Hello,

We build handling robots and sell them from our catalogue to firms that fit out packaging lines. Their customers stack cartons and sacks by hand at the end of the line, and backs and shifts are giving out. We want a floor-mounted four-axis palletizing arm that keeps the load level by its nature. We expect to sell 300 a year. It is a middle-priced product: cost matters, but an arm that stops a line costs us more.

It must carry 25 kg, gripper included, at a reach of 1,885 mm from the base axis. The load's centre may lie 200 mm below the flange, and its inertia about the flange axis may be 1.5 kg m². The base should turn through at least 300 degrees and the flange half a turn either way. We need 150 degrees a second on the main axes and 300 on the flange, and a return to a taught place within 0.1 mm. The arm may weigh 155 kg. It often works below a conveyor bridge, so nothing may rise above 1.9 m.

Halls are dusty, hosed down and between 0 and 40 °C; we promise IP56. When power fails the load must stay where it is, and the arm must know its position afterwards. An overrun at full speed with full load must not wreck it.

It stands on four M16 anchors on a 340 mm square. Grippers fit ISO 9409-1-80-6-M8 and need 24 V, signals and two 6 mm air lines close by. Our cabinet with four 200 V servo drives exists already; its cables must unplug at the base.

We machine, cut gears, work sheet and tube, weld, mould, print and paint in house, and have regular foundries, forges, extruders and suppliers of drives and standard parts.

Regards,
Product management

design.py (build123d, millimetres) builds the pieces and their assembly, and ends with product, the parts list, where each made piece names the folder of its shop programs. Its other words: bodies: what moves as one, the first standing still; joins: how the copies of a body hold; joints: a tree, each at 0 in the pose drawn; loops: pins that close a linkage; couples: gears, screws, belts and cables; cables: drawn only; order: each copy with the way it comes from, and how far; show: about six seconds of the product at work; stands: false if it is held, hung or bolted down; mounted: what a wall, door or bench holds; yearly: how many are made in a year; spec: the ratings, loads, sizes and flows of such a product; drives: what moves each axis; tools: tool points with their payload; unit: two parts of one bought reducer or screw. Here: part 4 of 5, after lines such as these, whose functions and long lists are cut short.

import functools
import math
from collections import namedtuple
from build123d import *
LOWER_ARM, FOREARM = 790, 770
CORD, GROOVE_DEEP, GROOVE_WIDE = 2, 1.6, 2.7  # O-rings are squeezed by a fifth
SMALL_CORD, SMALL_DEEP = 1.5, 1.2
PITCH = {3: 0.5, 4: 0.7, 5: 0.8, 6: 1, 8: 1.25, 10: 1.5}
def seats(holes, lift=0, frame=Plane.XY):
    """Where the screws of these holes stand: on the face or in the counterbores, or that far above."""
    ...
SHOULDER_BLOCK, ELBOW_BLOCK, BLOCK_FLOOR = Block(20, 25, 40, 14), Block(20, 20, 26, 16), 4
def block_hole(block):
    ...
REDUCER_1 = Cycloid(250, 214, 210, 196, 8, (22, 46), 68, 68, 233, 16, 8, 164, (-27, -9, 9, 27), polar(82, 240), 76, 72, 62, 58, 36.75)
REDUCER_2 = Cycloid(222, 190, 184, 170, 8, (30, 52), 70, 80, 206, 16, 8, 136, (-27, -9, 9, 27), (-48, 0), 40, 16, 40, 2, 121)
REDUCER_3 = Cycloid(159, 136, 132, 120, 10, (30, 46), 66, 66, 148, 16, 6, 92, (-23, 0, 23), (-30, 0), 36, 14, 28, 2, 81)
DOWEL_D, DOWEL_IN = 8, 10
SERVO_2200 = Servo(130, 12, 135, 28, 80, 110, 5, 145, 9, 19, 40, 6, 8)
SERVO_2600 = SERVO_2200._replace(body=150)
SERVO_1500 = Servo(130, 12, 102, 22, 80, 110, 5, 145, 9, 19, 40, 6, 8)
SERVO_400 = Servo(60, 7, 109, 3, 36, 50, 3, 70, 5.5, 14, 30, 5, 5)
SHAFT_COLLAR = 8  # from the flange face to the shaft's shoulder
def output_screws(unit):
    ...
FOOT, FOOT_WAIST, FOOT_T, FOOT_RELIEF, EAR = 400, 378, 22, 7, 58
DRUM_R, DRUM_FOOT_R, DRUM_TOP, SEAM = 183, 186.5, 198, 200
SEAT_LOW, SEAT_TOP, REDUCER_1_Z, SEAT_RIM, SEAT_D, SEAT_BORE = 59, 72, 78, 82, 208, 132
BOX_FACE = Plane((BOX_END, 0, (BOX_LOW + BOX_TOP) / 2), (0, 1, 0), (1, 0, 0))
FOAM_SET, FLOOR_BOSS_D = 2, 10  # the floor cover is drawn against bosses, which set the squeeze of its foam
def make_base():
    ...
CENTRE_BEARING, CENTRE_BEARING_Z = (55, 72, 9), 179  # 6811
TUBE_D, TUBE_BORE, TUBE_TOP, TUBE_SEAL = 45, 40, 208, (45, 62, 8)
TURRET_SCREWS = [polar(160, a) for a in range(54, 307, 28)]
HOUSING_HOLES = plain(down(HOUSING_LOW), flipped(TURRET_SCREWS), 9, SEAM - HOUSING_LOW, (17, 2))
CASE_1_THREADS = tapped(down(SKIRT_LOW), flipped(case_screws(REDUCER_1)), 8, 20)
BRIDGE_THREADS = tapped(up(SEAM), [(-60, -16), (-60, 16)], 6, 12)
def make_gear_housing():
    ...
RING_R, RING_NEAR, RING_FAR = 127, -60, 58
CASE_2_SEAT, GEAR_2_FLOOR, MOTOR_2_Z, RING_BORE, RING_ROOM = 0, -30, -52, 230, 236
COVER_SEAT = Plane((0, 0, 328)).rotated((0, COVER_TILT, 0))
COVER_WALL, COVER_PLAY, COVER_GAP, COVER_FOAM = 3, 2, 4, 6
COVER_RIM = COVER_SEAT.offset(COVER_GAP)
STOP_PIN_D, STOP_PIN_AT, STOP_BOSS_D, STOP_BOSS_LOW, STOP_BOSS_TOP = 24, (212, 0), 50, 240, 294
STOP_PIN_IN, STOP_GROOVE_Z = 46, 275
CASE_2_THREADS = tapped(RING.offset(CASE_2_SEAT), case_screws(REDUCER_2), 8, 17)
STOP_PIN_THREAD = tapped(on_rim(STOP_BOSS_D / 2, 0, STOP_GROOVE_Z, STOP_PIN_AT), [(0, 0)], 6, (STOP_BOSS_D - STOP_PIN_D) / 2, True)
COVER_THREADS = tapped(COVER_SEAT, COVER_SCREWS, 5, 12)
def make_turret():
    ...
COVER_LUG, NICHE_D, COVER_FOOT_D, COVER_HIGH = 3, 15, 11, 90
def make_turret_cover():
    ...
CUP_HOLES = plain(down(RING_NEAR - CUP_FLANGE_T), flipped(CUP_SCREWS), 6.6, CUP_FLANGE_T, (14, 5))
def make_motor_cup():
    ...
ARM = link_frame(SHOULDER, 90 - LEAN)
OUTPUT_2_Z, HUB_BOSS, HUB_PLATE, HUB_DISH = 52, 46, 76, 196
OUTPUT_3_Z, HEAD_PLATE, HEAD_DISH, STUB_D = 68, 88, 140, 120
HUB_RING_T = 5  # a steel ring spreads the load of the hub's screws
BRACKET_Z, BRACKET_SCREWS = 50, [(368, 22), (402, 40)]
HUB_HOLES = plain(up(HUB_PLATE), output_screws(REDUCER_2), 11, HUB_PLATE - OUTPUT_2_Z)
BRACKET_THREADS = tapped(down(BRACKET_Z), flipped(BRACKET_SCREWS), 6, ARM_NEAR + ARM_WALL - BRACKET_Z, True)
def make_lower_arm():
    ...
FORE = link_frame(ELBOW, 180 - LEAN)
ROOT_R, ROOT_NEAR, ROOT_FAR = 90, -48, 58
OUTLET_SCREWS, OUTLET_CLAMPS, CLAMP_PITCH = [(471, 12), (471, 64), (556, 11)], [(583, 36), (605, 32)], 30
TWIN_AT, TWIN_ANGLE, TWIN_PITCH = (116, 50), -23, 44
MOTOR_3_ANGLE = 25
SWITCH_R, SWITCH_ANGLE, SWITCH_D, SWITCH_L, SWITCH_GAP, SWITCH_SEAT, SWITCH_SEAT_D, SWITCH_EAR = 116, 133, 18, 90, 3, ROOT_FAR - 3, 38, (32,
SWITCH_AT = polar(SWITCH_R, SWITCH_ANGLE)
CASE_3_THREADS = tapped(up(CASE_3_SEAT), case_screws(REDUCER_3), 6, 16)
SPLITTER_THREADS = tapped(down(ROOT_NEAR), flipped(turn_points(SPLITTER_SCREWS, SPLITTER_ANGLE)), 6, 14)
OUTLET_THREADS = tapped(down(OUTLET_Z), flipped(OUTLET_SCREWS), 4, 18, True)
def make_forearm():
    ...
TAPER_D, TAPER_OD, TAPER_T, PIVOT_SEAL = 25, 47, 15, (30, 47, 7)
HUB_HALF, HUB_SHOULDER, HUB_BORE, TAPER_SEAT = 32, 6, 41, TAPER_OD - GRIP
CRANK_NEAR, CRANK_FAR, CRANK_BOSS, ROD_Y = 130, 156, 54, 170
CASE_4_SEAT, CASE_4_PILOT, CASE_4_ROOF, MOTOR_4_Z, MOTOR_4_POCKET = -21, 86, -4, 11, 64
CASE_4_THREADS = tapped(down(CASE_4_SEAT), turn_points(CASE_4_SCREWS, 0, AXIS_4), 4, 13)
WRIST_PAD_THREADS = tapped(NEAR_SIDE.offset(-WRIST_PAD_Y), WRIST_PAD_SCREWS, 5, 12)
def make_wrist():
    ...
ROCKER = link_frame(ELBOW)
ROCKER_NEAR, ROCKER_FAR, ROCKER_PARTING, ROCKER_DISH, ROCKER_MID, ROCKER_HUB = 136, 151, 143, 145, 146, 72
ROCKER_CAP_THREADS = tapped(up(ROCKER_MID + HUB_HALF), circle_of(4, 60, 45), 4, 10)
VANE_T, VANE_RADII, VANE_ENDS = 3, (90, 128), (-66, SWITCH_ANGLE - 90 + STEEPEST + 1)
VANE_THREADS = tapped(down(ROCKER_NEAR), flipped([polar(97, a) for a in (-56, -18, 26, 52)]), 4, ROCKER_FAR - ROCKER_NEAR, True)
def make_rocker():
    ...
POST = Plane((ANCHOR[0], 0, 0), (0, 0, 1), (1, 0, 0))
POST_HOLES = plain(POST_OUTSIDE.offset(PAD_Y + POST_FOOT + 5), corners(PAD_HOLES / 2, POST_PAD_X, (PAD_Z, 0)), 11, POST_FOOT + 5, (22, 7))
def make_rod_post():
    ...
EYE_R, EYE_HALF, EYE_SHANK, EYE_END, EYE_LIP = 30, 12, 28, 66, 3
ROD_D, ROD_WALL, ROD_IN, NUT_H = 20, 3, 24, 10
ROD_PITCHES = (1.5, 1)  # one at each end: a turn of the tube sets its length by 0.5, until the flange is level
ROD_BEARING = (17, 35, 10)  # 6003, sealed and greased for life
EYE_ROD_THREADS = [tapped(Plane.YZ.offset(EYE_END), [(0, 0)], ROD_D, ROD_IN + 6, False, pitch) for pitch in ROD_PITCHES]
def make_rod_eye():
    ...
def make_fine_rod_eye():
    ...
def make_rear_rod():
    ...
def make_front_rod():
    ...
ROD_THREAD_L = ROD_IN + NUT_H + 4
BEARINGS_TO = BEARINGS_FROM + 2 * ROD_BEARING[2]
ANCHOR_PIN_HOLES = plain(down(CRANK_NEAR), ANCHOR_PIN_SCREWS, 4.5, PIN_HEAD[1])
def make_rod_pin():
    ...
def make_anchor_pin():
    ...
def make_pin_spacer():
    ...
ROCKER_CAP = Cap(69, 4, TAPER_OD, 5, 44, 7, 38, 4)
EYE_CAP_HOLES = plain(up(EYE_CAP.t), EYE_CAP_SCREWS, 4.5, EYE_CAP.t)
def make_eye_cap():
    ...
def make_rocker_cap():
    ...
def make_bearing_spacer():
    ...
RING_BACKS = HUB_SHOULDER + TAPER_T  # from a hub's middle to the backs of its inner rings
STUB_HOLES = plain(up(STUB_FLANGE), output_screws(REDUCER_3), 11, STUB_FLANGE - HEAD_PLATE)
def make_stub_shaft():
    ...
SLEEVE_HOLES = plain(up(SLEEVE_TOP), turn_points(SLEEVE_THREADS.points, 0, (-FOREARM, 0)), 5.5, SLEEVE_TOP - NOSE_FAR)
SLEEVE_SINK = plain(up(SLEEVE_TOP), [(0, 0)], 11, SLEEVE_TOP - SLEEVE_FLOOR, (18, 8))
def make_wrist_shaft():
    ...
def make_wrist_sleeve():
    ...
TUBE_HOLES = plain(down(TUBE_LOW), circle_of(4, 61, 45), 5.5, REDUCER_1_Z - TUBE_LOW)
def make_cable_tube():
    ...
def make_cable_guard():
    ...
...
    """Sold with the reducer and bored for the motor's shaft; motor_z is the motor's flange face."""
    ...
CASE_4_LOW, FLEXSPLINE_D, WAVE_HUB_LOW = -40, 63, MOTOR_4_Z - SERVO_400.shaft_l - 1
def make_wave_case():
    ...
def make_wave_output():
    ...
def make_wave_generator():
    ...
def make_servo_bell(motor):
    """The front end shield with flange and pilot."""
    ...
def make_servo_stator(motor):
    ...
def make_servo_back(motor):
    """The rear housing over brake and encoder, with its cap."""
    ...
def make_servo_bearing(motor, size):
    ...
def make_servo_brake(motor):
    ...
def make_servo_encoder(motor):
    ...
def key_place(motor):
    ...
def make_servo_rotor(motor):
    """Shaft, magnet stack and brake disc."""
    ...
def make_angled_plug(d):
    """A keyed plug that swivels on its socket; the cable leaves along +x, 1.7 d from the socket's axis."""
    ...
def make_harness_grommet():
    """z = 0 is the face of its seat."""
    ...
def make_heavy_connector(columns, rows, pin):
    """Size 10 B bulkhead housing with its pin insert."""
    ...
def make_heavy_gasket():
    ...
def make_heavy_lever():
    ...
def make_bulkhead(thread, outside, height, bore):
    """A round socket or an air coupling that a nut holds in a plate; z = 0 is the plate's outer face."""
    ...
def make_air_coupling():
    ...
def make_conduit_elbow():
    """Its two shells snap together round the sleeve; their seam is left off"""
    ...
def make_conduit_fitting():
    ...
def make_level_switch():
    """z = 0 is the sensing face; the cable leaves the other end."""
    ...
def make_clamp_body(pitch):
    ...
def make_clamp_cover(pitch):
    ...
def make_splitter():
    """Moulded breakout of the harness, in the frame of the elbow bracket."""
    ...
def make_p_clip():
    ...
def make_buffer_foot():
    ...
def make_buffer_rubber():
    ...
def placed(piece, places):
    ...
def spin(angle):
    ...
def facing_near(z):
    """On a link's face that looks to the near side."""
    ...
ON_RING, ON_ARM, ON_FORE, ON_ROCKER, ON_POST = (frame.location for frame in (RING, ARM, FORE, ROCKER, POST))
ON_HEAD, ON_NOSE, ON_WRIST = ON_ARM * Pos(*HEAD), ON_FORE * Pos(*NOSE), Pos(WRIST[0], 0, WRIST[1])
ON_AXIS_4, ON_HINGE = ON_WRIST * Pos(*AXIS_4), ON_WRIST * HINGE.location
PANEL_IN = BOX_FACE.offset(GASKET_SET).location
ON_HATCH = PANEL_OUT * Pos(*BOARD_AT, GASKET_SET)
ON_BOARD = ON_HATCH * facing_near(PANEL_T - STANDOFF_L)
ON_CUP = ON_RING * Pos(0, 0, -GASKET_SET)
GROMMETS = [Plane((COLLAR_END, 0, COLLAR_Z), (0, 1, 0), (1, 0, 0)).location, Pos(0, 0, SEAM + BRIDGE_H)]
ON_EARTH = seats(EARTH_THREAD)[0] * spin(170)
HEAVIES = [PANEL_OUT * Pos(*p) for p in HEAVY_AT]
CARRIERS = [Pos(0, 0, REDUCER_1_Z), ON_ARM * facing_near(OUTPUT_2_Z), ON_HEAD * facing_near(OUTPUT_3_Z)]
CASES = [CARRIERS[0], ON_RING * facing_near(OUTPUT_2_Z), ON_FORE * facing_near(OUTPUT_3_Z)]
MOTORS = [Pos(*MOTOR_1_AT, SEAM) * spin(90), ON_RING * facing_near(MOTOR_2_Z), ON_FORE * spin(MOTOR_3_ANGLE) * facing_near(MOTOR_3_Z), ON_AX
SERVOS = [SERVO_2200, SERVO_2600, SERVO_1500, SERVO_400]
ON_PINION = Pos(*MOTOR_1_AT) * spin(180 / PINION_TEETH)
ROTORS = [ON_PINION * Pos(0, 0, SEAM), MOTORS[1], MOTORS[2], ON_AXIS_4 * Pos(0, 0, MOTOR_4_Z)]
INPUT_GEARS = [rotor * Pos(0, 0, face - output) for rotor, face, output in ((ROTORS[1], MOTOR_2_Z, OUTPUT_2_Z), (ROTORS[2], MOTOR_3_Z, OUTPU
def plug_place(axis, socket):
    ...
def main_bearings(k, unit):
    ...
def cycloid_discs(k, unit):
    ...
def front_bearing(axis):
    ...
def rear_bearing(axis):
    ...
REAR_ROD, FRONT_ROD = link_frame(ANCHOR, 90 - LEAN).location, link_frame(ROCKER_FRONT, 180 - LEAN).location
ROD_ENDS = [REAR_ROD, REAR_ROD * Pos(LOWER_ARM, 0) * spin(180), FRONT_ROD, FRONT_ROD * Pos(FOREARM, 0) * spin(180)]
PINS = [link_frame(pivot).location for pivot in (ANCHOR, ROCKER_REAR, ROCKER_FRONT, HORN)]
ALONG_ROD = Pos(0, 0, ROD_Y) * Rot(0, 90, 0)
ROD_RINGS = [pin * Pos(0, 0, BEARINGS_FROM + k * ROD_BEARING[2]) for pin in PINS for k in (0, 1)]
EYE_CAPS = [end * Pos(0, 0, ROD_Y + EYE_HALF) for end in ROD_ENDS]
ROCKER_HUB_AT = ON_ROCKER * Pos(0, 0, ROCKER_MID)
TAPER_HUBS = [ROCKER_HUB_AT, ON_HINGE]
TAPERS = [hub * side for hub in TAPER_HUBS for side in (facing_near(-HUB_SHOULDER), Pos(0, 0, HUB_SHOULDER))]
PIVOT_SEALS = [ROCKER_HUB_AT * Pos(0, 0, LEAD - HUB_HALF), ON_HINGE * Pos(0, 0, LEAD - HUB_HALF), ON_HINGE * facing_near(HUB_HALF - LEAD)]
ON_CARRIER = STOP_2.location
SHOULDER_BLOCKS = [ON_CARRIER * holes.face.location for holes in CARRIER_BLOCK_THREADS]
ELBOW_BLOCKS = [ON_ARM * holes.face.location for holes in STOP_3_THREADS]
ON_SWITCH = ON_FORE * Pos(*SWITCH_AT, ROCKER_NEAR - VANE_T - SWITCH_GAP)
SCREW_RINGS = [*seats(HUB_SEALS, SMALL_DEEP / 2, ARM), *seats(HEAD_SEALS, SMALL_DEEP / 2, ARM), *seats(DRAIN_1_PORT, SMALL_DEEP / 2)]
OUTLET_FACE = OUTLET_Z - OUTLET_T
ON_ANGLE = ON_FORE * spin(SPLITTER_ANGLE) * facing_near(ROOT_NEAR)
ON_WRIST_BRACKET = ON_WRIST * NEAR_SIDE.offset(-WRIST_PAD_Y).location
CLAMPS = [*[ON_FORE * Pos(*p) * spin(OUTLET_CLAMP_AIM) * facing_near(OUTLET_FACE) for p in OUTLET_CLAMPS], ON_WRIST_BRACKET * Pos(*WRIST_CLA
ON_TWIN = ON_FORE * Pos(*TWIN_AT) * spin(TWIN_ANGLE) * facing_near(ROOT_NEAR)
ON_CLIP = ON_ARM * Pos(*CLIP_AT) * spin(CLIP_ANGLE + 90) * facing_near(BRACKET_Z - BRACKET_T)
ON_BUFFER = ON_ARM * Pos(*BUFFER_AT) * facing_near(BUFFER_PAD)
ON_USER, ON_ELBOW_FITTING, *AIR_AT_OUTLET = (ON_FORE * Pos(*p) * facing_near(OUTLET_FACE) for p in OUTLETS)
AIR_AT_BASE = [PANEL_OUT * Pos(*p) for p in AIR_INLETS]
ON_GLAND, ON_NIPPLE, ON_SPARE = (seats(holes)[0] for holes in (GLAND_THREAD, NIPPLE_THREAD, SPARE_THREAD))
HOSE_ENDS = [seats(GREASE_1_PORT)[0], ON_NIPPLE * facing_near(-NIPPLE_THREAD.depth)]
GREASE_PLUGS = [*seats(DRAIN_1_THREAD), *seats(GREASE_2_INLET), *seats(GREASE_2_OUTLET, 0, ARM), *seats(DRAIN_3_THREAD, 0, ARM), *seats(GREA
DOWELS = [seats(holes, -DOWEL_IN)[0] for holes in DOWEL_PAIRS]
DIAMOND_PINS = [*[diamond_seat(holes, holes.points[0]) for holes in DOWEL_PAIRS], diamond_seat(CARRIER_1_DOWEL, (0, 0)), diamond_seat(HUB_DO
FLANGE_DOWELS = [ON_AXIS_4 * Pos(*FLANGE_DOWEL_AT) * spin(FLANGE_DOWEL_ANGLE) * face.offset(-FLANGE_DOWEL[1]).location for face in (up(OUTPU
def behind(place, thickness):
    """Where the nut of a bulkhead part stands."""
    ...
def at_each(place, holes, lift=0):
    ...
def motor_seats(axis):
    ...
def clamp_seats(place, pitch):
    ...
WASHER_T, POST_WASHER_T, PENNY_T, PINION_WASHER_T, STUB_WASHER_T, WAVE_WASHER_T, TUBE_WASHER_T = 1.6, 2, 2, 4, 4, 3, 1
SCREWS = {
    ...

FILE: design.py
    "pinion": ("Button screw M8x16", "rotor 1", [ON_PINION * facing_near(PINION_LOW - PINION_WASHER_T)]),
    "case 1": ("Screw M8x40", "turret", seats(CASE_1_THREADS, REDUCER_1.flange[1] - REDUCER_1.flange[0])),
    "motor 1": ("Screw M8x25", "turret", motor_seats(0)),
    "housing": ("Screw M8x30", "turret", seats(HOUSING_HOLES, WASHER_T)),
    "bridge": ("Screw M6x12", "turret", seats(BRIDGE_THREADS, ANGLE_T)),
    "case 2": ("Screw M8x35", "turret", seats(CASE_2_THREADS, REDUCER_2.flange[1] - REDUCER_2.flange[0])),
    "stop carrier": ("Screw M10x40", "turret", at_each(ON_CARRIER, CARRIER_HOLES)),
    **{f"shoulder block {k}": ("Screw M6x12", "turret", at_each(place, block_hole(SHOULDER_BLOCK))) for k, place in enumerate(SHOULDER_BLOCKS, 1)},
    **{f"stop block {k}": ("Stop screw M6x16", "lower arm", at_each(place, block_hole(ELBOW_BLOCK))) for k, place in enumerate(ELBOW_BLOCKS, 1)},
    "motor 2": ("Screw M8x25", "turret", motor_seats(1)),
    "cup": ("Screw M6x16", "turret", at_each(ON_CUP, CUP_HOLES)),
    "cover": ("Screw M5x16", "turret", seats(COVER_THREADS, COVER_GAP + COVER_LUG)),
    "post": ("Screw M10x30", "turret", seats(POST_HOLES, POST_WASHER_T, POST)),
    "anchor pin": ("Screw M4x12", "turret", at_each(PINS[0], ANCHOR_PIN_HOLES)),
    "hub": ("Screw M10x45", "lower arm", seats(HUB_HOLES, HUB_RING_T, ARM)),
    "head": ("Screw M10x50", "lower arm", at_each(ON_HEAD, STUB_HOLES)),
    "stub": ("Screw M10x20", "lower arm", [ROCKER_HUB_AT * Pos(0, 0, RING_BACKS + STUB_WASHER_T)]),
    "conduit bracket": ("Screw M6x16", "lower arm", seats(BRACKET_THREADS, BRACKET_T, ARM)),
    "clip": ("Screw M6x8", "lower arm", [ON_CLIP * Pos(CLIP_REACH, 0, 2.2)]),
    "case 3": ("Screw M6x30", "forearm", seats(CASE_3_THREADS, REDUCER_3.flange[1] - REDUCER_3.flange[0], FORE)),
    "motor 3": ("Screw M8x40", "forearm", motor_seats(2)),
    "elbow bracket": ("Screw M6x12", "forearm", seats(SPLITTER_THREADS, ANGLE_T, FORE)),
    "splitter": ("Screw M5x16", "forearm", at_each(ON_ANGLE, LEG_HOLES, 4)),
    "twin clamp": ("Screw M5x40", "forearm", clamp_seats(ON_TWIN, TWIN_PITCH)),
    "outlet": ("Button screw M4x10", "forearm", seats(OUTLET_THREADS, OUTLET_T, FORE)),
    "outlet clamps": ("Screw M5x40", "forearm", [s for clamp in CLAMPS[:2] for s in clamp_seats(clamp, CLAMP_PITCH)]),
    "sleeve": ("Screw M5x16", "forearm", at_each(ON_NOSE, SLEEVE_HOLES)),
    "pivot": ("Screw M10x20", "forearm", at_each(ON_NOSE, SLEEVE_SINK)),
    "vane": ("Button screw M4x10", "rocker", seats(VANE_THREADS, VANE_T, ROCKER)),
    "rocker cap": ("Button screw M4x12", "rocker", seats(ROCKER_CAP_THREADS, ROCKER_CAP.t, ROCKER)),
    "case 4": ("Screw M4x30", "wrist", at_each(ON_WRIST, CASE_4_THREADS, CASE_4_SEAT - CASE_4_LOW)),
    "motor 4": ("Screw M5x16", "wrist", motor_seats(3)),
    "wrist bracket": ("Screw M5x16", "wrist", at_each(ON_WRIST, WRIST_PAD_THREADS, BRACKET_T)),
    "wrist clamp": ("Screw M5x35", "wrist", clamp_seats(CLAMPS[2], CLAMP_PITCH)),
    "wave generator": ("Screw M5x12", "rotor 4", [ON_AXIS_4 * facing_near(WAVE_HUB_LOW - WAVE_WASHER_T)]),
    "flange": ("Screw M5x25", "flange", at_each(ON_AXIS_4, FLANGE_HOLES)),
    **{f"pin {k + 1}": ("Button screw M8x16", body, [PINS[k] * Pos(0, 0, BEARINGS_TO + PENNY_T)]) for k, body in enumerate(("turret", "rocker", "rocker", "wrist"))},
    "rear caps": ("Button screw M4x10", "rear rod", [s for cap in EYE_CAPS[:2] for s in at_each(cap, EYE_CAP_HOLES)]),
    "front caps": ("Button screw M4x10", "front rod", [s for cap in EYE_CAPS[2:] for s in at_each(cap, EYE_CAP_HOLES)]),
}


def screw_size(name):
    return [int(n) for n in name.rpartition("M")[2].split("x")]


def screws(name):
    make = {"Button": make_button_screw, "Low": make_low_head_screw}.get(name.split()[0], make_cap_screw)
    return placed(make(*screw_size(name)), [place for size, _, places in SCREWS.values() if size == name for place in places])


def copies(name, *numbers):
    return [f"{name}-{n}" for n in numbers or (1,)]


def ones(*names):
    return [f"{name}-1" for name in names]


def screws_of(key):
    size, _, places = SCREWS[key]
    before = sum(len(p) for s, _, p in list(SCREWS.values())[:list(SCREWS).index(key)] if s == size)
    return copies(size, *range(before + 1, before + len(places) + 1))


if __name__ == "__main__":
    assembly = Compound(children=[
        Location() * make_base(),  # Base-1
        Pos(0, 0, FOOT_RELIEF - FOAM_SET - FLOOR_COVER.t) * make_floor_cover(),  # Floor cover-1
        Pos(0, 0, FOOT_RELIEF - (FOAM_SET + FLOOR_GASKET.t) / 2) * make_floor_gasket(),  # Floor gasket-1
        Location() * make_seam_seal(),  # Seam seal-1
        BOX_FACE.location * Pos(0, 0, (GASKET_SET - GASKET_T) / 2) * make_box_gasket(),  # Box gasket-1
        PANEL_IN * make_connector_plate(),  # Connector plate-1
        ON_HATCH * Pos(0, 0, -(GASKET_SET + GASKET_T) / 2) * make_hatch_gasket(),  # Hatch gasket-1
        ON_HATCH * make_battery_hatch(),  # Battery hatch-1
        ON_BOARD * make_battery_board(),  # Battery board-1
        Location() * make_cable_tube(),  # Cable tube-1
        Location() * make_cable_guard(),  # Cable guard-1
        Pos(0, 0, SEAM) * make_harness_bridge(),  # Harness bridge-1
        Pos(*STOP_PIN_AT) * make_stop_pin(),  # Stop pin-1
        Pos(*STOP_PIN_AT, STOP_SLEEVE_Z) * make_stop_sleeve(),  # Stop sleeve-1
        Location() * make_gear_housing(),  # Gear housing-1
        Location() * make_centre_gear(),  # Centre gear-1
        ON_PINION * make_pinion(),  # Pinion-1
        Location() * make_turret(),  # Turret-1
        COVER_SEAT.location * make_cover_seal(),  # Cover seal-1
        COVER_RIM.location * make_turret_cover(),  # Turret cover-1
        ON_CUP * Pos(0, 0, RING_NEAR + (GASKET_SET - GASKET_T) / 2) * make_cup_gasket(),  # Cup gasket-1
        ON_CUP * make_motor_cup(),  # Motor cup-1
        ON_POST * make_rod_post(),  # Rod post-1
        ON_ARM * make_lower_arm(),  # Lower arm-1
        ON_ARM * Pos(0, 0, HUB_PLATE) * make_hub_ring(),  # Hub ring-1
        ON_ARM * Pos(0, 0, BRACKET_Z - BRACKET_T) * make_conduit_bracket(),  # Conduit bracket-1
        ON_HEAD * make_stub_shaft(),  # Stub shaft-1
        ON_FORE * make_forearm(),  # Forearm-1
        ON_FORE * spin(MOTOR_3_ANGLE) * make_motor_plate(),  # Motor plate-1
        ON_ANGLE * make_elbow_bracket(),  # Elbow bracket-1
        ON_FORE * Pos(0, 0, OUTLET_FACE) * make_outlet_plate(),  # Outlet plate-1
        ON_NOSE * make_wrist_shaft(),  # Wrist shaft-1
        ON_NOSE * make_wrist_sleeve(),  # Wrist sleeve-1
        ON_WRIST * make_wrist(),  # Wrist-1
        ON_WRIST_BRACKET * make_wrist_bracket(),  # Wrist bracket-1
        ON_AXIS_4 * make_output_ring(),  # Output ring-1
        ON_AXIS_4 * make_tool_flange(),  # Tool flange-1
        ON_ROCKER * make_rocker(),  # Rocker-1
        ROCKER_HUB_AT * Pos(0, 0, HUB_HALF) * make_rocker_cap(),  # Rocker cap-1
        REAR_ROD * Pos(EYE_END - ROD_IN, 0) * ALONG_ROD * make_rear_rod(),  # Rear rod-1
        FRONT_ROD * Pos(EYE_END - ROD_IN, 0) * ALONG_ROD * make_front_rod(),  # Front rod-1
        *placed(make_rod_eye(), [end * Pos(0, 0, ROD_Y) for end in ROD_ENDS[::2]]),  # Rod eye
        *placed(make_fine_rod_eye(), [end * Pos(0, 0, ROD_Y) for end in ROD_ENDS[1::2]]),  # Fine rod eye
        *placed(make_eye_cap(), EYE_CAPS),  # Eye cap
        PINS[0] * make_anchor_pin(),  # Anchor pin-1
        *placed(make_rod_pin(), PINS[1:]),  # Rod pin
        *placed(make_pin_spacer(), [pin * Pos(0, 0, CRANK_FAR) for pin in PINS]),  # Pin spacer
        *placed(make_bearing_spacer(), TAPER_HUBS),  # Bearing spacer
        ON_CARRIER * make_stop_carrier(),  # Stop carrier-1
        *placed(make_shoulder_block(), SHOULDER_BLOCKS),  # Shoulder block
        *placed(make_stop_block(), ELBOW_BLOCKS),  # Stop block
        ON_ROCKER * Pos(0, 0, ROCKER_NEAR - VANE_T) * make_switch_vane(),  # Switch vane-1

        CASES[0] * make_cycloid_case(REDUCER_1),  # Turret reducer case-1
        CARRIERS[0] * make_cycloid_carrier(REDUCER_1),  # Turret reducer carrier-1
        *placed(make_cycloid_disc(REDUCER_1), cycloid_discs(0, REDUCER_1)),  # Turret reducer disc
        *placed(make_cycloid_bearing(REDUCER_1), main_bearings(0, REDUCER_1)),  # Turret main bearing
        CARRIERS[0] * make_centre_shaft(),  # Centre shaft-1
        CASES[1] * make_cycloid_case(REDUCER_2),  # Shoulder reducer case-1
        CARRIERS[1] * make_cycloid_carrier(REDUCER_2),  # Shoulder reducer carrier-1
        *placed(make_cycloid_disc(REDUCER_2), cycloid_discs(1, REDUCER_2)),  # Shoulder reducer disc
        *placed(make_cycloid_bearing(REDUCER_2), main_bearings(1, REDUCER_2)),  # Shoulder main bearing
        INPUT_GEARS[0] * make_input_gear(REDUCER_2, OUTPUT_2_Z - MOTOR_2_Z),  # Shoulder input gear-1
        CASES[2] * make_cycloid_case(REDUCER_3),  # Elbow reducer case-1
        CARRIERS[2] * make_cycloid_carrier(REDUCER_3),  # Elbow reducer carrier-1
        *placed(make_cycloid_disc(REDUCER_3), cycloid_discs(2, REDUCER_3)),  # Elbow reducer disc
        *placed(make_cycloid_bearing(REDUCER_3), main_bearings(2, REDUCER_3)),  # Elbow main bearing
        INPUT_GEARS[1] * make_input_gear(REDUCER_3, OUTPUT_3_Z - MOTOR_3_Z),  # Elbow input gear-1
        ON_AXIS_4 * make_wave_case(),  # Circular spline-1
        ON_AXIS_4 * make_wave_output(),  # Flexspline-1
        ON_AXIS_4 * make_wave_generator(),  # Wave generator-1

        MOTORS[0] * make_servo_bell(SERVO_2200),  # Main motor bell-1
        MOTORS[0] * make_servo_stator(SERVO_2200),  # Main motor stator-1
        MOTORS[0] * make_servo_back(SERVO_2200),  # Main motor back-1
        MOTORS[0] * make_servo_brake(SERVO_2200),  # Main motor brake-1
        MOTORS[0] * make_servo_encoder(SERVO_2200),  # Main motor encoder-1
        front_bearing(0) * make_servo_bearing(SERVO_2200, 2.6),  # Main motor front bearing-1
        rear_bearing(0) * make_servo_bearing(SERVO_2200, 2),  # Main motor rear bearing-1
        plug_place(0, 0) * make_angled_plug(22),  # Main motor power plug-1
        plug_place(0, 1) * make_angled_plug(16),  # Main motor encoder plug-1
        ROTORS[0] * make_servo_rotor(SERVO_2200),  # Main motor rotor-1
        MOTORS[1] * make_servo_bell(SERVO_2600),  # Shoulder motor bell-1
        MOTORS[1] * make_servo_stator(SERVO_2600),  # Shoulder motor stator-1
        MOTORS[1] * make_servo_back(SERVO_2600),  # Shoulder motor back-1
        MOTORS[1] * make_servo_brake(SERVO_2600),  # Shoulder motor brake-1
        MOTORS[1] * make_servo_encoder(SERVO_2600),  # Shoulder motor encoder-1
        front_bearing(1) * make_servo_bearing(SERVO_2600, 2.6),  # Shoulder motor front bearing-1
        rear_bearing(1) * make_servo_bearing(SERVO_2600, 2),  # Shoulder motor rear bearing-1
        plug_place(1, 0) * make_angled_plug(22),  # Shoulder motor power plug-1
        plug_place(1, 1) * make_angled_plug(16),  # Shoulder motor encoder plug-1
        ROTORS[1] * make_servo_rotor(SERVO_2600),  # Shoulder motor rotor-1
        MOTORS[2] * make_servo_bell(SERVO_1500),  # Elbow motor bell-1
        MOTORS[2] * make_servo_stator(SERVO_1500),  # Elbow motor stator-1
        MOTORS[2] * make_servo_back(SERVO_1500),  # Elbow motor back-1
        MOTORS[2] * make_servo_brake(SERVO_1500),  # Elbow motor brake-1
        MOTORS[2] * make_servo_encoder(SERVO_1500),  # Elbow motor encoder-1
        front_bearing(2) * make_servo_bearing(SERVO_1500, 2.6),  # Elbow motor front bearing-1
        rear_bearing(2) * make_servo_bearing(SERVO_1500, 2),  # Elbow motor rear bearing-1
        plug_place(2, 0) * make_angled_plug(22),  # Elbow motor power plug-1
        plug_place(2, 1) * make_angled_plug(16),  # Elbow motor encoder plug-1
        ROTORS[2] * make_servo_rotor(SERVO_1500),  # Elbow motor rotor-1
        MOTORS[3] * make_servo_bell(SERVO_400),  # Wrist motor bell-1
        MOTORS[3] * make_servo_stator(SERVO_400),  # Wrist motor stator-1
        MOTORS[3] * make_servo_back(SERVO_400),  # Wrist motor back-1
        MOTORS[3] * make_servo_brake(SERVO_400),  # Wrist motor brake-1
        MOTORS[3] * make_servo_encoder(SERVO_400),  # Wrist motor encoder-1
        front_bearing(3) * make_servo_bearing(SERVO_400, 2.6),  # Wrist motor front bearing-1
        rear_bearing(3) * make_servo_bearing(SERVO_400, 2),  # Wrist motor rear bearing-1
        plug_place(3, 0) * make_angled_plug(12),  # Wrist motor power plug-1
        plug_place(3, 1) * make_angled_plug(10),  # Wrist motor encoder plug-1
        ROTORS[3] * make_servo_rotor(SERVO_400),  # Wrist motor rotor-1
        *placed(make_key(6, 28), [ROTORS[k] * key_place(SERVOS[k])[0] for k in (0, 1, 2)]),  # Key 6x28
        ROTORS[3] * key_place(SERVO_400)[0] * make_key(5, 16),  # Key 5x16-1
        *placed(make_set_screw(6, 6), [rotor * Pos(-SERVO_2200.shaft_d / 2 - 6, 0, -SHAFT_COLLAR - GRUB_AT) * Rot(0, -90, 0) for rotor in ROTORS[1:3]]),  # Set screw M6x6
        seats(STOP_PIN_THREAD, 12 - (STOP_BOSS_D - STOP_GROOVE[0]) / 2)[0] * make_set_screw(6, 12),  # Set screw M6x12-1

        *placed(make_taper_outer_ring(), TAPERS),  # Taper outer ring
        *placed(make_taper_inner_ring(), TAPERS),  # Taper inner ring
        *placed(make_ball_bearing_ring(ROD_BEARING, True), ROD_RINGS),  # Rod bearing outer ring
        *placed(make_ball_bearing_ring(ROD_BEARING, False), ROD_RINGS),  # Rod bearing inner ring
        Pos(0, 0, CENTRE_BEARING_Z) * make_ball_bearing_ring(CENTRE_BEARING, True),  # Centre bearing outer ring-1
        Pos(0, 0, CENTRE_BEARING_Z) * make_ball_bearing_ring(CENTRE_BEARING, False),  # Centre bearing inner ring-1
        *placed(make_shaft_seal(*PIVOT_SEAL), PIVOT_SEALS),  # Pivot seal
        facing_near(SEAM) * make_shaft_seal(*TUBE_SEAL),  # Tube seal-1
        *placed(make_o_ring("Motor"), [motor * Pos(0, 0, GROOVE_DEEP / 2) for motor in MOTORS[:3]]),  # Motor O-ring
        MOTORS[3] * Pos(0, 0, GROOVE_DEEP / 2) * make_o_ring("Wrist motor"),  # Wrist motor O-ring-1
        CARRIERS[0] * Pos(0, 0, GROOVE_DEEP / 2) * make_o_ring("Turret output"),  # Turret output O-ring-1
        CARRIERS[1] * Pos(0, 0, GROOVE_DEEP / 2) * make_o_ring("Output"),  # Output O-ring-1
        CARRIERS[2] * Pos(0, 0, GROOVE_DEEP / 2) * make_o_ring("Elbow output"),  # Elbow output O-ring-1
        CASES[0] * Pos(0, 0, REDUCER_1.flange[1] - GROOVE_DEEP / 2) * make_o_ring("Turret case"),  # Turret case O-ring-1
        CASES[1] * Pos(0, 0, REDUCER_2.flange[1] - GROOVE_DEEP / 2) * make_o_ring("Case"),  # Case O-ring-1
        CASES[2] * Pos(0, 0, REDUCER_3.flange[1] - GROOVE_DEEP / 2) * make_o_ring("Elbow case"),  # Elbow case O-ring-1
        ON_AXIS_4 * Pos(0, 0, CASE_4_SEAT - GROOVE_DEEP / 2) * make_o_ring("Wrist case"),  # Wrist case O-ring-1
        ON_FORE * Pos(0, 0, ROOT_NEAR + GROOVE_DEEP / 2) * make_o_ring("Plate"),  # Plate O-ring-1
        *placed(make_o_ring("Spigot"), [CARRIERS[0] * Pos(0, 0, GROOVE_DEEP / 2), ROCKER_HUB_AT * Pos(0, 0, HUB_HALF - GROOVE_DEEP / 2)]),  # Spigot O-ring
        *placed(make_o_ring("Screw"), SCREW_RINGS),  # Screw O-ring
        *placed(make_o_ring("Coupling"), [place * Pos(0, 0, SMALL_DEEP / 2) for place in AIR_AT_BASE + AIR_AT_OUTLET]),  # Coupling O-ring
        *placed(make_taper_plug(10, 5, 8), GREASE_PLUGS),  # Grease plug
        ON_SPARE * Pos(0, 0, 4) * make_taper_plug(16, 8, 10),  # Blanking plug-1
        ON_NIPPLE * make_grease_nipple(),  # Grease nipple-1
        *placed(make_bulkhead(10, 14, 14, 6), HOSE_ENDS),  # Grease fitting

        HEAVIES[0] * make_heavy_connector(6, 7, 1.6),  # Signal connector-1
        HEAVIES[1] * make_heavy_connector(2, 6, 4),  # Power connector-1
        *placed(make_heavy_lever(), [HEAVIES[0] * spin(a) for a in (0, 180)]),  # Signal lever
        *placed(make_heavy_lever(), [HEAVIES[1] * spin(a) for a in (0, 180)]),  # Power lever
        *placed(make_heavy_gasket(), [place * Pos(0, 0, (GASKET_SET - GASKET_T) / 2) for place in HEAVIES]),  # Connector gasket
        *placed(make_blind_nut(), [behind(place, PANEL_T) for place in at_each(PANEL_IN, BLIND_NUT_HOLES)]),  # Blind nut
        *placed(make_standoff(), [behind(place, 0) for place in at_each(ON_HATCH, STANDOFF_HOLES)]),  # Standoff
        ON_EARTH * make_ring_terminal(),  # Earth terminal-1
        *placed(make_air_coupling(), AIR_AT_BASE + AIR_AT_OUTLET),  # Air coupling
        *placed(make_nut(14, 17, 4), [behind(p, PANEL_T) for p in AIR_AT_BASE] + [behind(p, OUTLET_T) for p in AIR_AT_OUTLET]),  # Coupling nut
        ON_USER * make_bulkhead(22, 26, 16, 16),  # Tool socket-1
        behind(ON_USER, OUTLET_T) * make_nut(22, 25, 4),  # Socket nut-1
        ON_ELBOW_FITTING * make_conduit_elbow(),  # Conduit elbow-1
        behind(ON_ELBOW_FITTING, OUTLET_T) * make_nut(20, 24, 4),  # Elbow nut-1
        *placed(make_harness_grommet(), GROMMETS),  # Harness grommet
        ON_GLAND * make_conduit_fitting(),  # Conduit fitting-1
        *placed(make_clamp_body(CLAMP_PITCH), CLAMPS),  # Cable clamp
        *placed(make_clamp_cover(CLAMP_PITCH), CLAMPS),  # Clamp cover
        ON_TWIN * make_clamp_body(TWIN_PITCH),  # Twin clamp-1
        ON_TWIN * make_clamp_cover(TWIN_PITCH),  # Twin clamp cover-1
        ON_ANGLE * make_splitter(),  # Harness splitter-1

        ON_SWITCH * make_level_switch(),  # Level switch-1
        ON_FORE * Pos(*SWITCH_AT, SWITCH_SEAT) * make_nut(SWITCH_D, 24, 4),  # Switch nut-1
        ON_CLIP * make_p_clip(),  # Conduit clip-1
        ON_BUFFER * make_buffer_foot(),  # Buffer foot-1
        ON_BUFFER * make_buffer_rubber(),  # Buffer rubber-1

        *placed(make_dowel(DOWEL_D, 2 * DOWEL_IN), DOWELS),  # Dowel
        *placed(make_diamond_pin(DOWEL_D, DOWEL_IN), DIAMOND_PINS),  # Diamond pin
        *placed(make_diamond_pin(*FLANGE_DOWEL), FLANGE_DOWELS),  # Flange dowel
        *placed(make_washer(5.3, 10, TUBE_WASHER_T), seats(TUBE_HOLES)),  # Washer M5
        *placed(make_washer(8.4, 16, WASHER_T), seats(HOUSING_HOLES)),  # Hard washer M8
        *placed(make_washer(10.5, 20, POST_WASHER_T), seats(POST_HOLES, 0, POST)),  # Hard washer M10
        *placed(make_nut(ROD_D, 30, NUT_H), [end * Pos(EYE_END, 0) * ALONG_ROD for end in ROD_ENDS[::2]]),  # Rod nut
        *placed(make_nut(ROD_D, 30, NUT_H), [end * Pos(EYE_END, 0) * ALONG_ROD for end in ROD_ENDS[1::2]]),  # Fine rod nut
        *placed(make_lock_nut(), [behind(place, ANGLE_T) for place in at_each(ON_ANGLE, LEG_HOLES)]),  # Lock nut M5
        *placed(make_washer(8.4, 24, PENNY_T), [pin * Pos(0, 0, BEARINGS_TO) for pin in PINS]),  # Large washer M8
        ON_PINION * facing_near(PINION_LOW) * make_washer(8.4, 23, PINION_WASHER_T),  # Thick washer M8-1
        ROCKER_HUB_AT * Pos(0, 0, RING_BACKS) * make_washer(10.5, 28, STUB_WASHER_T),  # Thick washer M10-1
        ON_AXIS_4 * facing_near(WAVE_HUB_LOW) * make_washer(5.3, 18, WAVE_WASHER_T),  # Thick washer M5-1
        ON_EARTH * Pos(0, 0, TERMINAL_T) * make_washer(6.1, 11.8, WASHER_T),  # Spring washer M6-1
        *screws("Button screw M4x10"),  # Button screw M4x10
        *screws("Button screw M4x12"),  # Button screw M4x12
        *screws("Button screw M8x16"),  # Button screw M8x16
        *screws("Low head screw M5x10"),  # Low head screw M5x10
        *screws("Screw M3x6"),  # Screw M3x6
        *screws("Screw M4x12"),  # Screw M4x12
        *screws("Screw M4x30"),  # Screw M4x30
        *screws("Screw M5x12"),  # Screw M5x12
        *screws("Screw M5x16"),  # Screw M5x16
        *screws("Screw M5x25"),  # Screw M5x25
        *screws("Screw M5x35"),  # Screw M5x35
        *screws("Screw M5x40"),  # Screw M5x40
        *screws("Screw M6x8"),  # Screw M6x8
        *screws("Screw M6x12"),  # Screw M6x12
        *screws("Screw M6x16"),  # Screw M6x16
        *screws("Screw M6x30"),  # Screw M6x30
        *screws("Screw M8x25"),  # Screw M8x25
        *screws("Screw M8x30"),  # Screw M8x30
        *screws("Screw M8x35"),  # Screw M8x35
        *screws("Screw M8x40"),  # Screw M8x40
        *screws("Screw M10x20"),  # Screw M10x20
        *screws("Screw M10x30"),  # Screw M10x30
        *screws("Screw M10x40"),  # Screw M10x40
        *screws("Screw M10x45"),  # Screw M10x45
        *screws("Screw M10x50"),  # Screw M10x50
        *screws("Stop screw M6x16"),  # Stop screw M6x16
    ])


# ---- The product
BLUE, BLACK, STEEL = "#1f55e0 paint", "black paint", "steel"
MADE = {  # the foundry heat treats the A356 castings, all but the cup, to T6 before they are machined
    "Base": ("cast iron", BLUE), "Turret": ("cast iron", BLUE), "Gear housing": ("aluminium A356", "aluminium"), "Motor cup": ("aluminium A356", BLACK),
    "Lower arm": ("aluminium A356", BLUE), "Forearm": ("aluminium A356", BLUE), "Wrist": ("aluminium A356", BLUE), "Rocker": ("aluminium A356", BLUE),
    "Rod post": ("aluminium A356", BLUE), "Rod eye": ("ductile iron", BLUE), "Rear rod": ("structural steel S355", BLUE), "Front rod": ("structural steel S355", BLUE),
    "Turret cover": ("ABS", "black plastic"), "Rod pin": ("steel C45", BLUE), "Anchor pin": ("steel C45", BLUE), "Pin spacer": ("steel C45", "blackened steel"),
    "Stop carrier": ("steel C45", BLUE), "Eye cap": ("aluminium 6061-T6", BLUE), "Rocker cap": ("aluminium 6061-T6", BLUE), "Stub shaft": ("steel C45", "blackened steel"),
    "Wrist shaft": ("steel C45", BLUE), "Wrist sleeve": ("steel C45", BLUE), "Cable tube": ("steel C45", "chrome"), "Motor plate": ("aluminium 6061-T6", BLACK),
    "Output ring": ("aluminium 6061-T6", BLACK), "Tool flange": ("steel C45", "nickel"), "Centre gear": ("case-hardening steel 16MnCr5", STEEL), "Pinion": ("case-hardening steel 16MnCr5", STEEL), "Floor cover": ("aluminium 5052-H32", "aluminium"),
    "Box gasket": ("rubber NBR", "black rubber"), "Floor gasket": ("foam", "black foam"), "Seam seal": ("rubber NBR", "black rubber"),
    "Connector plate": ("mild steel S235", "zinc steel"), "Outlet plate": ("mild steel S235", BLACK), "Conduit bracket": ("mild steel S235", BLACK),
    "Wrist bracket": ("mild steel S235", BLACK), "Elbow bracket": ("mild steel S235", BLACK), "Stop block": ("aluminium 1050-H14", BLUE), "Battery board": ("FR4", "green plastic"),
    "Fine rod eye": ("ductile iron", BLUE),
    "Stop pin": ("structural steel S355", "zinc steel"), "Stop sleeve": ("TPU", "#1f55e0 plastic"), "Hub ring": ("structural steel S355", "zinc steel"),
    "Cable guard": ("acetal (POM)", "white plastic"), "Harness bridge": ("mild steel S235", "zinc steel"),
    "Battery hatch": ("mild steel S235", "zinc steel"), "Hatch gasket": ("rubber NBR", "black rubber"), "Cup gasket": ("rubber NBR", "black rubber"),
    "Bearing spacer": ("steel C45", "blackened steel"), "Shoulder block": ("aluminium 1050-H14", BLUE), "Cover seal": ("foam", "black foam"), "Switch vane": ("mild steel S235", "zinc steel"),
}


def thread(male, d, pitch, start, end):
    return {"male": male, "d": d, "pitch": pitch, "from": list(start), "to": list(end)}


def tapped_at(points, d, z0, z1):
    return [thread(False, d, PITCH[d], (*p, z0), (*p, z1)) for p in points]


def stud(d, pitch, length):
    return [thread(True, d, pitch, (0, 0, 0), (0, 0, -length))]


def nut_thread(d, pitch, height):
    return [thread(False, d, pitch, (0, 0, 0), (0, 0, height))]


def bought(name, grams, material=STEEL, finish=None, threads=()):
    return {"bought": name, "grams": grams, "material": material, "finish": finish or material, "threads": list(threads)}


def rod_threads(centres):
    length = centres - 2 * (EYE_END - ROD_IN)
    return [thread(True, ROD_D, pitch, (0, 0, a), (0, 0, b)) for pitch, (a, b) in zip(ROD_PITCHES, ((0, ROD_THREAD_L), (length, length - ROD_THREAD_L)))]


def grub_thread(d, hub, shaft, z):
    return [thread(False, d, PITCH[d], (-hub, 0, z), (-shaft / 2, 0, z))]


def reducer_pieces(joint, name, unit, case, carrier, wheel, bearing, extra=()):
    return {f"{joint} reducer case": bought(name, case, finish="blackened steel"), f"{joint} reducer disc": bought(name, wheel), f"{joint} main bearing": bought(name, bearing),
            f"{joint} reducer carrier": bought(name, carrier, threads=tapped_at(output_screws(unit), 10, 0, 19) + list(extra))}


MOTOR_PARTS = ("bell", "stator", "back", "brake", "encoder", "front bearing", "rear bearing", "power plug", "encoder plug")


def motor_pieces(prefix, motor, rating, grams, rotor, band=BLACK):
    name = f"AC servo motor, frame {motor.frame}, IP65, 200 V {rating}, with 24 V brake of {12 if motor.frame > 100 else 1.3} N m, 17-bit absolute encoder and plugs"
    threads = tapped_at([(0, 0)], motor.end_m, -motor.shaft_l, 2 * motor.end_m - motor.shaft_l)
    looks = [("aluminium", BLACK), (STEEL, band), ("aluminium", BLACK), (STEEL, None), ("PBT-GF30", "black plastic"), (STEEL, None), (STEEL, None), ("zinc", BLACK), ("zinc", BLACK)]
    return {**{f"{prefix} {part}": bought(name, g, *look) for part, g, look in zip(MOTOR_PARTS, grams, looks)}, f"{prefix} rotor": bought(name, rotor, threads=threads)}


TURRET_REDUCER = "hollow cycloidal reducer, size 120C, 36.75:1, 1176 N m, with main bearings and seal"
SHOULDER_REDUCER = "cycloidal reducer, size 125N, 121:1, 1225 N m, with main bearings, seal and input gear"
ELBOW_REDUCER = "cycloidal reducer, size 42N, 81:1, 412 N m, with main bearings, seal and input gear"
WRIST_REDUCER = "strain wave reducer, size 25, 50:1, 39 N m, with crossed roller bearing and seal"
TAPER_NAME, BUFFER_NAME = "taper roller bearing 32005, 25 x 47 x 15", "rubber buffer 40 x 30 with M8 stud"
HEAVY_NAMES = {use: f"heavy-duty bulkhead connector, size 10 B, {insert} and earth, two levers" for use, insert in (("Signal", "42 poles 250 V 10 A"), ("Power", "12 poles 690 V 40 A"))}
SCREW_FINISHES = {"Stop screw M6x16": BLUE, **dict.fromkeys(("Screw M5x35", "Screw M5x40", "Screw M8x40"), "zinc steel")}
BOUGHT = {
    **reducer_pieces("Turret", TURRET_REDUCER, REDUCER_1, 6000, 7500, 2000, 400, tapped_at(TUBE_HOLES.points, 5, 0, 12)),
    "Centre shaft": bought(TURRET_REDUCER, 1200, threads=tapped_at(GEAR_HOLES.points, 6, GEAR_LOW - REDUCER_1_Z, GEAR_LOW - REDUCER_1_Z - 10)),
    **reducer_pieces("Shoulder", SHOULDER_REDUCER, REDUCER_2, 4400, 5400, 1500, 400),
    "Shoulder input gear": bought(SHOULDER_REDUCER, 300, threads=grub_thread(6, 16, SERVO_2600.shaft_d, OUTPUT_2_Z - MOTOR_2_Z - SHAFT_COLLAR - GRUB_AT)),
    **reducer_pieces("Elbow", ELBOW_REDUCER, REDUCER_3, 1900, 2500, 600, 200),
    "Elbow input gear": bought(ELBOW_REDUCER, 300, threads=grub_thread(6, 16, SERVO_1500.shaft_d, OUTPUT_3_Z - MOTOR_3_Z - SHAFT_COLLAR - GRUB_AT)),
    "Circular spline": bought(WRIST_REDUCER, 720, finish="blackened steel"),
    "Flexspline": bought(WRIST_REDUCER, 600, finish="blackened steel", threads=tapped_at(FLANGE_SCREWS, 5, OUTPUT_4_Z, OUTPUT_4_Z + 12)),
    "Wave generator": bought(WRIST_REDUCER, 180),
    **motor_pieces("Main motor", SERVO_2200, "2.2 kW, 8.4 N m, 25 N m peak, to 4000 rpm", (850, 3700, 900, 900, 110, 90, 50, 60, 40), 1800),
    **motor_pieces("Shoulder motor", SERVO_2600, "2.6 kW, 10 N m, 30 N m peak, to 4000 rpm", (880, 4350, 930, 900, 110, 90, 50, 60, 40), 2090),
    **motor_pieces("Elbow motor", SERVO_1500, "1.5 kW, 5.7 N m, 17 N m peak, to 4000 rpm", (700, 2700, 700, 660, 110, 90, 50, 60, 40), 1390),
    **motor_pieces("Wrist motor", SERVO_400, "400 W, 1.27 N m, 3.8 N m peak, to 5000 rpm", (130, 690, 170, 120, 30, 40, 20, 10, 10), 340, "#5a1422 paint"),
    "Key 6x28": bought("parallel key DIN6885 A 6 x 6 x 28, steel C45", 8), "Key 5x16": bought("parallel key DIN6885 A 5 x 5 x 16, steel C45", 3),
    "Set screw M6x6": {"bought": "ISO4026 M6x6"}, "Set screw M6x12": {"bought": "ISO4026 M6x12"},
    "Taper outer ring": bought(TAPER_NAME, 36), "Taper inner ring": bought(TAPER_NAME, 74),
    "Rod bearing outer ring": {"bought": "BEARING 6003"}, "Rod bearing inner ring": {"bought": "BEARING 6003"},
    **{f"Centre bearing {ring} ring": bought("deep groove ball bearing 6811, 55 x 72 x 9", grams) for ring, grams in (("outer", 55), ("inner", 28))},
    "Pivot seal": bought("rotary shaft seal 30 x 47 x 7, type A, nbr", 16, "rubber NBR", "black rubber"),
    "Tube seal": bought("rotary shaft seal 45 x 62 x 8, type A, nbr", 25, "rubber NBR", "black rubber"),
    **{f"{name} O-ring": {"bought": f"ORING {bore}x{cord}"} for name, (bore, cord) in O_RINGS.items()},
    "Grease plug": bought("taper screw plug DIN906 M10x1, steel, hexagon socket 5", 4, finish="zinc steel", threads=stud(10, 1, 8)),
    "Blanking plug": bought("taper screw plug DIN906 M16x1.5, steel, hexagon socket 8, coated with thread sealant", 13, finish="blackened steel", threads=stud(16, 1.5, 10)),
    "Grease nipple": bought("grease nipple M10x1, DIN 71412 A, straight", 7, finish="zinc steel", threads=stud(10, 1, 5.5)),
    "Grease fitting": bought("straight fitting M10x1 for 6 mm grease hose", 12, "brass", threads=stud(10, 1, 13)),
    **{f"{use} connector": bought(name, 190, "aluminium", "grey paint") for use, name in HEAVY_NAMES.items()},
    **{f"{use} lever": bought(name, 25, finish="zinc steel") for use, name in HEAVY_NAMES.items()},
    "Connector gasket": bought("flat gasket for a size 10 B bulkhead housing, 1 thick", 2, "rubber NBR", "black rubber"),
    "Standoff": bought("closed-end clinch spacer M3, 12 long, barrel 4.2", 1.1, finish="zinc steel", threads=tapped_at([(0, 0)], 3, STANDOFF_L, STANDOFF_L - STANDOFF_THREAD)),
    "Blind nut": bought("self-clinching blind nut M4, closed end, steel", 1.6, finish="zinc steel", threads=tapped_at([(0, 0)], 4, -BLIND_NUT_GRIP, BLIND_NUT_THREAD - BLIND_NUT_GRIP)),
    "Earth terminal": bought("ring cable lug for an M6 screw and a 2.5 mm2 wire", 1.2, "copper", "tin"),
    "Air coupling": bought("bulkhead push-in coupling M14x1 for 6 mm air tube", 22, "brass", "nickel", stud(14, 1, 13)),
    "Coupling nut": bought("lock nut M14x1, 17 across flats", 4, "brass", "nickel", nut_thread(14, 1, 4)),
    "Tool socket": bought("round panel socket M22x1, 8 poles, 24 V 2 A", 35, "zinc", "nickel", stud(22, 1, 13)),
    "Socket nut": bought("lock nut M22x1, 25 across flats", 6, "brass", "nickel", nut_thread(22, 1, 4)),
    "Conduit elbow": bought("split elbow fitting M20x1.5 for a 13 mm cable sleeve", 14, "PA6", "black plastic", stud(20, 1.5, 13)),
    "Elbow nut": bought("lock nut M20x1.5, 24 across flats", 6, "brass", "nickel", nut_thread(20, 1.5, 4)),
    "Conduit fitting": bought("straight fitting M32x1.5 for 28 mm conduit", 25, "PA6", "black plastic", stud(32, 1.5, 13)),
    "Harness grommet": bought("slit grommet for a 42 mm bore, clamps and seals eight cables of 6 to 12 mm", 22, "rubber NBR", "black rubber"),
    "Cable clamp": bought("block clamp for one 13 mm cable sleeve, with cover plate", 12, "PP", "black plastic"),
    "Clamp cover": bought("block clamp for one 13 mm cable sleeve, with cover plate", 9, finish="zinc steel"),
    "Twin clamp": bought("block clamp for two 13 mm cable sleeves, with cover plate", 15, "PP", "black plastic"),
    "Twin clamp cover": bought("block clamp for two 13 mm cable sleeves, with cover plate", 12, finish="zinc steel"),
    "Harness splitter": bought("conduit distributor, one 28 mm way in, five ways out", 60, "PA6", "black plastic"),
    "Level switch": bought("inductive safety sensor M18x1, 90 long, IP67, 24 V 30 mA, two outputs that are on with steel at 1 to 5 mm", 110, "brass", "nickel", [thread(True, SWITCH_D, 1, (0, 0, -6), (0, 0, -SWITCH_L))]),
    "Switch nut": bought("lock nut M18x1, 24 across flats", 8, "brass", "nickel", nut_thread(SWITCH_D, 1, 4)),
    "Conduit clip": bought("cushioned steel clip for 28 mm conduit, M6", 18, finish="zinc steel"),
    "Buffer foot": bought(BUFFER_NAME, 24, finish="zinc steel", threads=stud(8, 1.25, 13)), "Buffer rubber": bought(BUFFER_NAME, 40, "rubber", "black rubber"),
    "Dowel": {"bought": "ISO2338 8x20"},
    "Diamond pin": bought("hardened diamond locating pin, shank 8 m6, head 8 g6, 20 long", 6.3), "Flange dowel": bought("hardened diamond locating pin, shank 5 m6, head 5 g6, 12 long", 1.5),
    "Hard washer M8": bought("hardened washer ISO7089 M8, 300 HV, 16 x 1.6", 1.8, finish="blackened steel"), "Hard washer M10": bought("hardened washer ISO7089 M10, 300 HV, 20 x 2", 3.6, finish="blackened steel"),
    "Lock nut M5": {"bought": "ISO7040 M5"}, "Washer M5": {"bought": "ISO7089 M5"},
    **{name: {"bought": f"ISO4035 M{ROD_D}x{pitch}", "finish": BLUE} for name, pitch in zip(("Rod nut", "Fine rod nut"), ROD_PITCHES)},
    "Large washer M8": bought("large or penny washer ISO7093 M8, 24 x 2, zinc steel", 6, finish="zinc steel"),
    "Thick washer M10": bought("hardened thick washer DIN6340 M10, 28 x 4", 16, finish="blackened steel"),
    "Thick washer M8": bought("hardened thick washer DIN6340 M8, 23 x 4", 11, finish="blackened steel"), "Thick washer M5": bought("hardened thick washer M5, 18 x 3", 5, finish="blackened steel"),
    "Spring washer M6": bought("spring lock washer M6, DIN 127 B, 6.1 x 11.8 x 1.6", 1, finish="zinc steel"),
    "Low head screw M5x10": bought("ultra-low head socket screw M5x10, head 9 x 1.5, hexagon socket 3", 2, finish="blackened steel", threads=stud(5, PITCH[5], 10)),
    **{size: {"bought": ("ISO7380 " if size.startswith("Button") else "ISO4762 ") + size.split()[-1], "finish": SCREW_FINISHES.get(size, "blackened steel")}
       for size, _, _ in SCREWS.values() if not size.startswith("Low")},
}
PIECES = {**{name: {"folder": name.lower().replace(" ", "_"), "material": material, "finish": finish} for name, (material, finish) in MADE.items()}, **BOUGHT}
PIECES["Rear rod"]["threads"], PIECES["Front rod"]["threads"] = rod_threads(LOWER_ARM), rod_threads(FOREARM)
for name, holes in zip(("Rod eye", "Fine rod eye"), EYE_ROD_THREADS):
    PIECES[name]["threads"] = [thread(False, ROD_D, holes.pitch, (EYE_END, 0, 0), (EYE_END - holes.depth, 0, 0))]


def stator_of(prefix):
    return [f"{prefix} {part}-1" for part in MOTOR_PARTS]


def case_of(joint):
    return ones(f"{joint} reducer case") + copies(f"{joint} main bearing", 1, 2)


def carrier_of(joint):
    return ones(f"{joint} reducer carrier") + copies(f"{joint} reducer disc", 1, 2)


def rings(kind, pin):
    return copies(f"Rod bearing {kind} ring", 2 * pin - 1, 2 * pin)


def on_pin(pin):
    return rings("inner", pin) + copies("Pin spacer", pin) + copies("Large washer M8", pin)


def nut_and_eye(end):
    return [f"{'Rod' if end % 2 else 'Fine rod'} {part}-{(end + 1) // 2}" for part in ("nut", "eye")]


def on_rod(*ends):
    return [c for n in ends for c in nut_and_eye(n) + copies("Eye cap", n) + rings("outer", n)]


*SCREW_O_RINGS, DRAIN_O_RING = copies("Screw O-ring", *range(1, len(SCREW_RINGS) + 1))
HOUSING_WASHERS, POST_WASHERS = copies("Hard washer M8", *range(1, len(TURRET_SCREWS) + 1)), copies("Hard washer M10", 1, 2, 3, 4)
BLIND_NUTS, STANDOFFS = copies("Blind nut", *range(1, len(BLIND_NUT_HOLES.points) + 1)), copies("Standoff", 1, 2, 3, 4)
BODIES = {
    "base": ones("Base"),
    "turret": [*ones("Turret", "Turret cover", "Cover seal", "Motor cup", "Cup gasket", "Gear housing", "Rod post", "Anchor pin", "Tube seal", "Centre bearing outer ring", "Blanking plug", "Grease nipple",
                     "Conduit fitting", "Harness bridge", "Stop pin", "Stop sleeve", "Set screw M6x12", "Stop carrier", "Turret case O-ring", "Case O-ring"), "Harness grommet-2", "Grease plug-2", *HOUSING_WASHERS, *POST_WASHERS,
               *case_of("Turret"), *case_of("Shoulder"), *stator_of("Main motor"), *stator_of("Shoulder motor"), *on_pin(1), *copies("Dowel", 1, 2), *copies("Diamond pin", 1, 2),
               *copies("Shoulder block", 1, 2), *copies("Grease fitting", 1, 2), *copies("Motor O-ring", 1, 2)],
    "centre gear": ones("Centre shaft", "Centre gear", "Centre bearing inner ring"),
    "rotor 1": ones("Main motor rotor", "Pinion", "Key 6x28", "Thick washer M8"),
    "rotor 2": ["Key 6x28-2", *ones("Shoulder motor rotor", "Shoulder input gear", "Set screw M6x6")],
    "lower arm": [*ones("Lower arm", "Hub ring", "Stub shaft", "Conduit bracket", "Conduit clip", "Buffer foot", "Buffer rubber", "Thick washer M10", "Bearing spacer", "Elbow output O-ring", "Output O-ring"), *SCREW_O_RINGS,
                  *carrier_of("Shoulder"), *carrier_of("Elbow"), *copies("Stop block", 1, 2), *copies("Diamond pin", 4, 5), *copies("Grease plug", 3, 4), *copies("Taper inner ring", 1, 2)],
    "forearm": [*ones("Forearm", "Motor plate", "Elbow bracket", "Outlet plate", "Wrist shaft", "Wrist sleeve", "Harness splitter", "Twin clamp", "Twin clamp cover", "Tool socket", "Socket nut",
                      "Conduit elbow", "Elbow nut", "Level switch", "Switch nut", "Elbow case O-ring", "Plate O-ring"), "Motor O-ring-3", "Bearing spacer-2", *case_of("Elbow"), *stator_of("Elbow motor"), "Grease plug-5", *copies("Taper inner ring", 3, 4),
                *copies("Air coupling", 3, 4), *copies("Coupling O-ring", 3, 4), *copies("Coupling nut", 3, 4), *copies("Lock nut M5", 1, 2), *copies("Cable clamp", 1, 2), *copies("Clamp cover", 1, 2)],
    "rotor 3": [*ones("Elbow motor rotor", "Elbow input gear"), "Key 6x28-3", "Set screw M6x6-2"],
    "rocker": [*ones("Rocker", "Rocker cap", "Pivot seal", "Switch vane"), "Spigot O-ring-2", *copies("Taper outer ring", 1, 2), *copies("Rod pin", 1, 2), *on_pin(2), *on_pin(3)],
    "rear rod": ones("Rear rod") + on_rod(1, 2),
    "front rod": ones("Front rod") + on_rod(3, 4),
    "wrist": [*ones("Wrist", "Wrist bracket", "Circular spline", "Wrist motor O-ring", "Wrist case O-ring"), "Rod pin-3", "Cable clamp-3", "Clamp cover-3", *stator_of("Wrist motor"), *copies("Taper outer ring", 3, 4), *copies("Pivot seal", 2, 3), *on_pin(4)],
    "rotor 4": ones("Wrist motor rotor", "Wave generator", "Key 5x16", "Thick washer M5"),
    "flange": ones("Tool flange", "Output ring", "Flexspline") + copies("Flange dowel", 1, 2),
}
for key, (_, body, _) in SCREWS.items():
    BODIES[body] += screws_of(key)

X, Y, Z, BACKWARD, NEAR, BELOW = (1, 0, 0), (0, 1, 0), (0, 0, 1), (-1, 0, 0), (0, -1, 0), (0, 0, -1)


def point(place, *local):
    return [round(v, 3) for v in (place * Pos(*local or (0, 0, 0))).position]


def way(place, *local):
    return [round(v, 6) for v in ((place * Pos(*local or Z)).position - place.position).normalized()]


def hinge(name, on, moves, place, axis, **more):
    return {"name": name, "type": "hinge", "on": on, "moves": moves, "at": point(place), "axis": axis, **more}


def put(names, side=None, travel=40):
    return {"put": names, "from": side, "travel": travel} if side else {"put": names}


def drive_in(key, sunk=10):
    size, _, places = SCREWS[key]
    return put(screws_of(key), way(places[0]), screw_size(size)[1] + sunk)


def group(name, *steps):
    return {"group": name, "steps": list(steps)}


def motor_steps(axis, prefix, key):
    return [put(stator_of(prefix) + ones(f"{prefix} rotor")), put([key], way(ROTORS[axis], *X), 10)]


def block_steps(name, places, size):
    return [step for n, place in enumerate(places, 1) for step in (put(copies(name, n), way(place), 15), drive_in(f"{name.lower()} {n}", size.long))]


def plug_in(n):
    return put(copies("Grease plug", n), way(GREASE_PLUGS[n - 1]), 15)


def rod_group(name, rod, first):
    steps = [put([rod])]
    for n in (first, first + 1):
        side = way(ROD_ENDS[n - 1], -1, 0, 0)
        steps += [put([name], side) for name in nut_and_eye(n)]
        steps += [put(list(pair), Y) for pair in zip(rings("outer", n), rings("inner", n))]
    return group(name, *steps)


def rod_steps(name, first, caps):
    pins = (first, first + 1)
    return [put(copies("Pin spacer", *pins), Y), put([f"@{name}"], Y), put(copies("Large washer M8", *pins), Y), *[drive_in(f"pin {n}") for n in pins], put(copies("Eye cap", *pins), Y), drive_in(caps)]


ORDER = [
    group("motor 1", *motor_steps(0, "Main motor", "Key 6x28-1"), put(ones("Pinion"), BELOW), put(["Thick washer M8-1"], BELOW), drive_in("pinion"), put(ones("Motor O-ring"), BELOW, 60)),
    group("reducer 1", put(case_of("Turret") + carrier_of("Turret") + ones("Centre shaft")), put(ones("Centre gear"), Z), drive_in("centre gear"),
          put(ones("Turret case O-ring"), Z, 70), put(ones("Turret output O-ring", "Spigot O-ring"), BELOW)),
    group("tube", put(ones("Cable tube")), put(ones("Cable guard"), BELOW, 145)),
    group("axis 1", put(ones("Gear housing")), put(ones("Centre bearing outer ring", "Centre bearing inner ring"), BELOW, 70),
          put(["@reducer 1"], BELOW, 70), drive_in("case 1"), put(ones("Tube seal"), Z), put(["@tube"], BELOW, 140), put(copies("Washer M5", 1, 2, 3, 4), BELOW, 10), drive_in("tube"),
          put(ones("Grease fitting"), Z), put(ones("Harness bridge"), Z), drive_in("bridge")),
    group("turret", put(ones("Turret")), put(["Grease fitting-2"], Y), plug_in(2), put(ones("Dowel", "Diamond pin"), BELOW), put(["@axis 1"], BELOW, 80), put(HOUSING_WASHERS, BELOW, 10), drive_in("housing"),
          put(ones("Stop pin"), BELOW, STOP_PIN_IN + 5), put(ones("Stop sleeve"), BELOW, 60), put(ones("Set screw M6x12"), X, 20)),
    # On a stand that leaves its underside open, the base gets the turret and the harness, and is shut from below before any link is fitted
    put(ones("Base")), plug_in(1), put(["Diamond pin-3", DRAIN_O_RING], Z), put(ones("Seam seal"), Z), put(["@turret"], Z, 160), drive_in("carrier 1"), put(["@motor 1"], Z, 200), drive_in("motor 1", 120),
    put(["Harness grommet-1"], X, 20), put(["Harness grommet-2"], Z, 20), put(ones("Floor gasket"), BELOW), put(ones("Floor cover"), BELOW), drive_in("floor cover"),
    group("reducer 2", put(case_of("Shoulder") + carrier_of("Shoulder")), put(ones("Case O-ring"), NEAR), put(ones("Output O-ring"), Y)),
    put(["@reducer 2"], Y, 100), drive_in("case 2"),
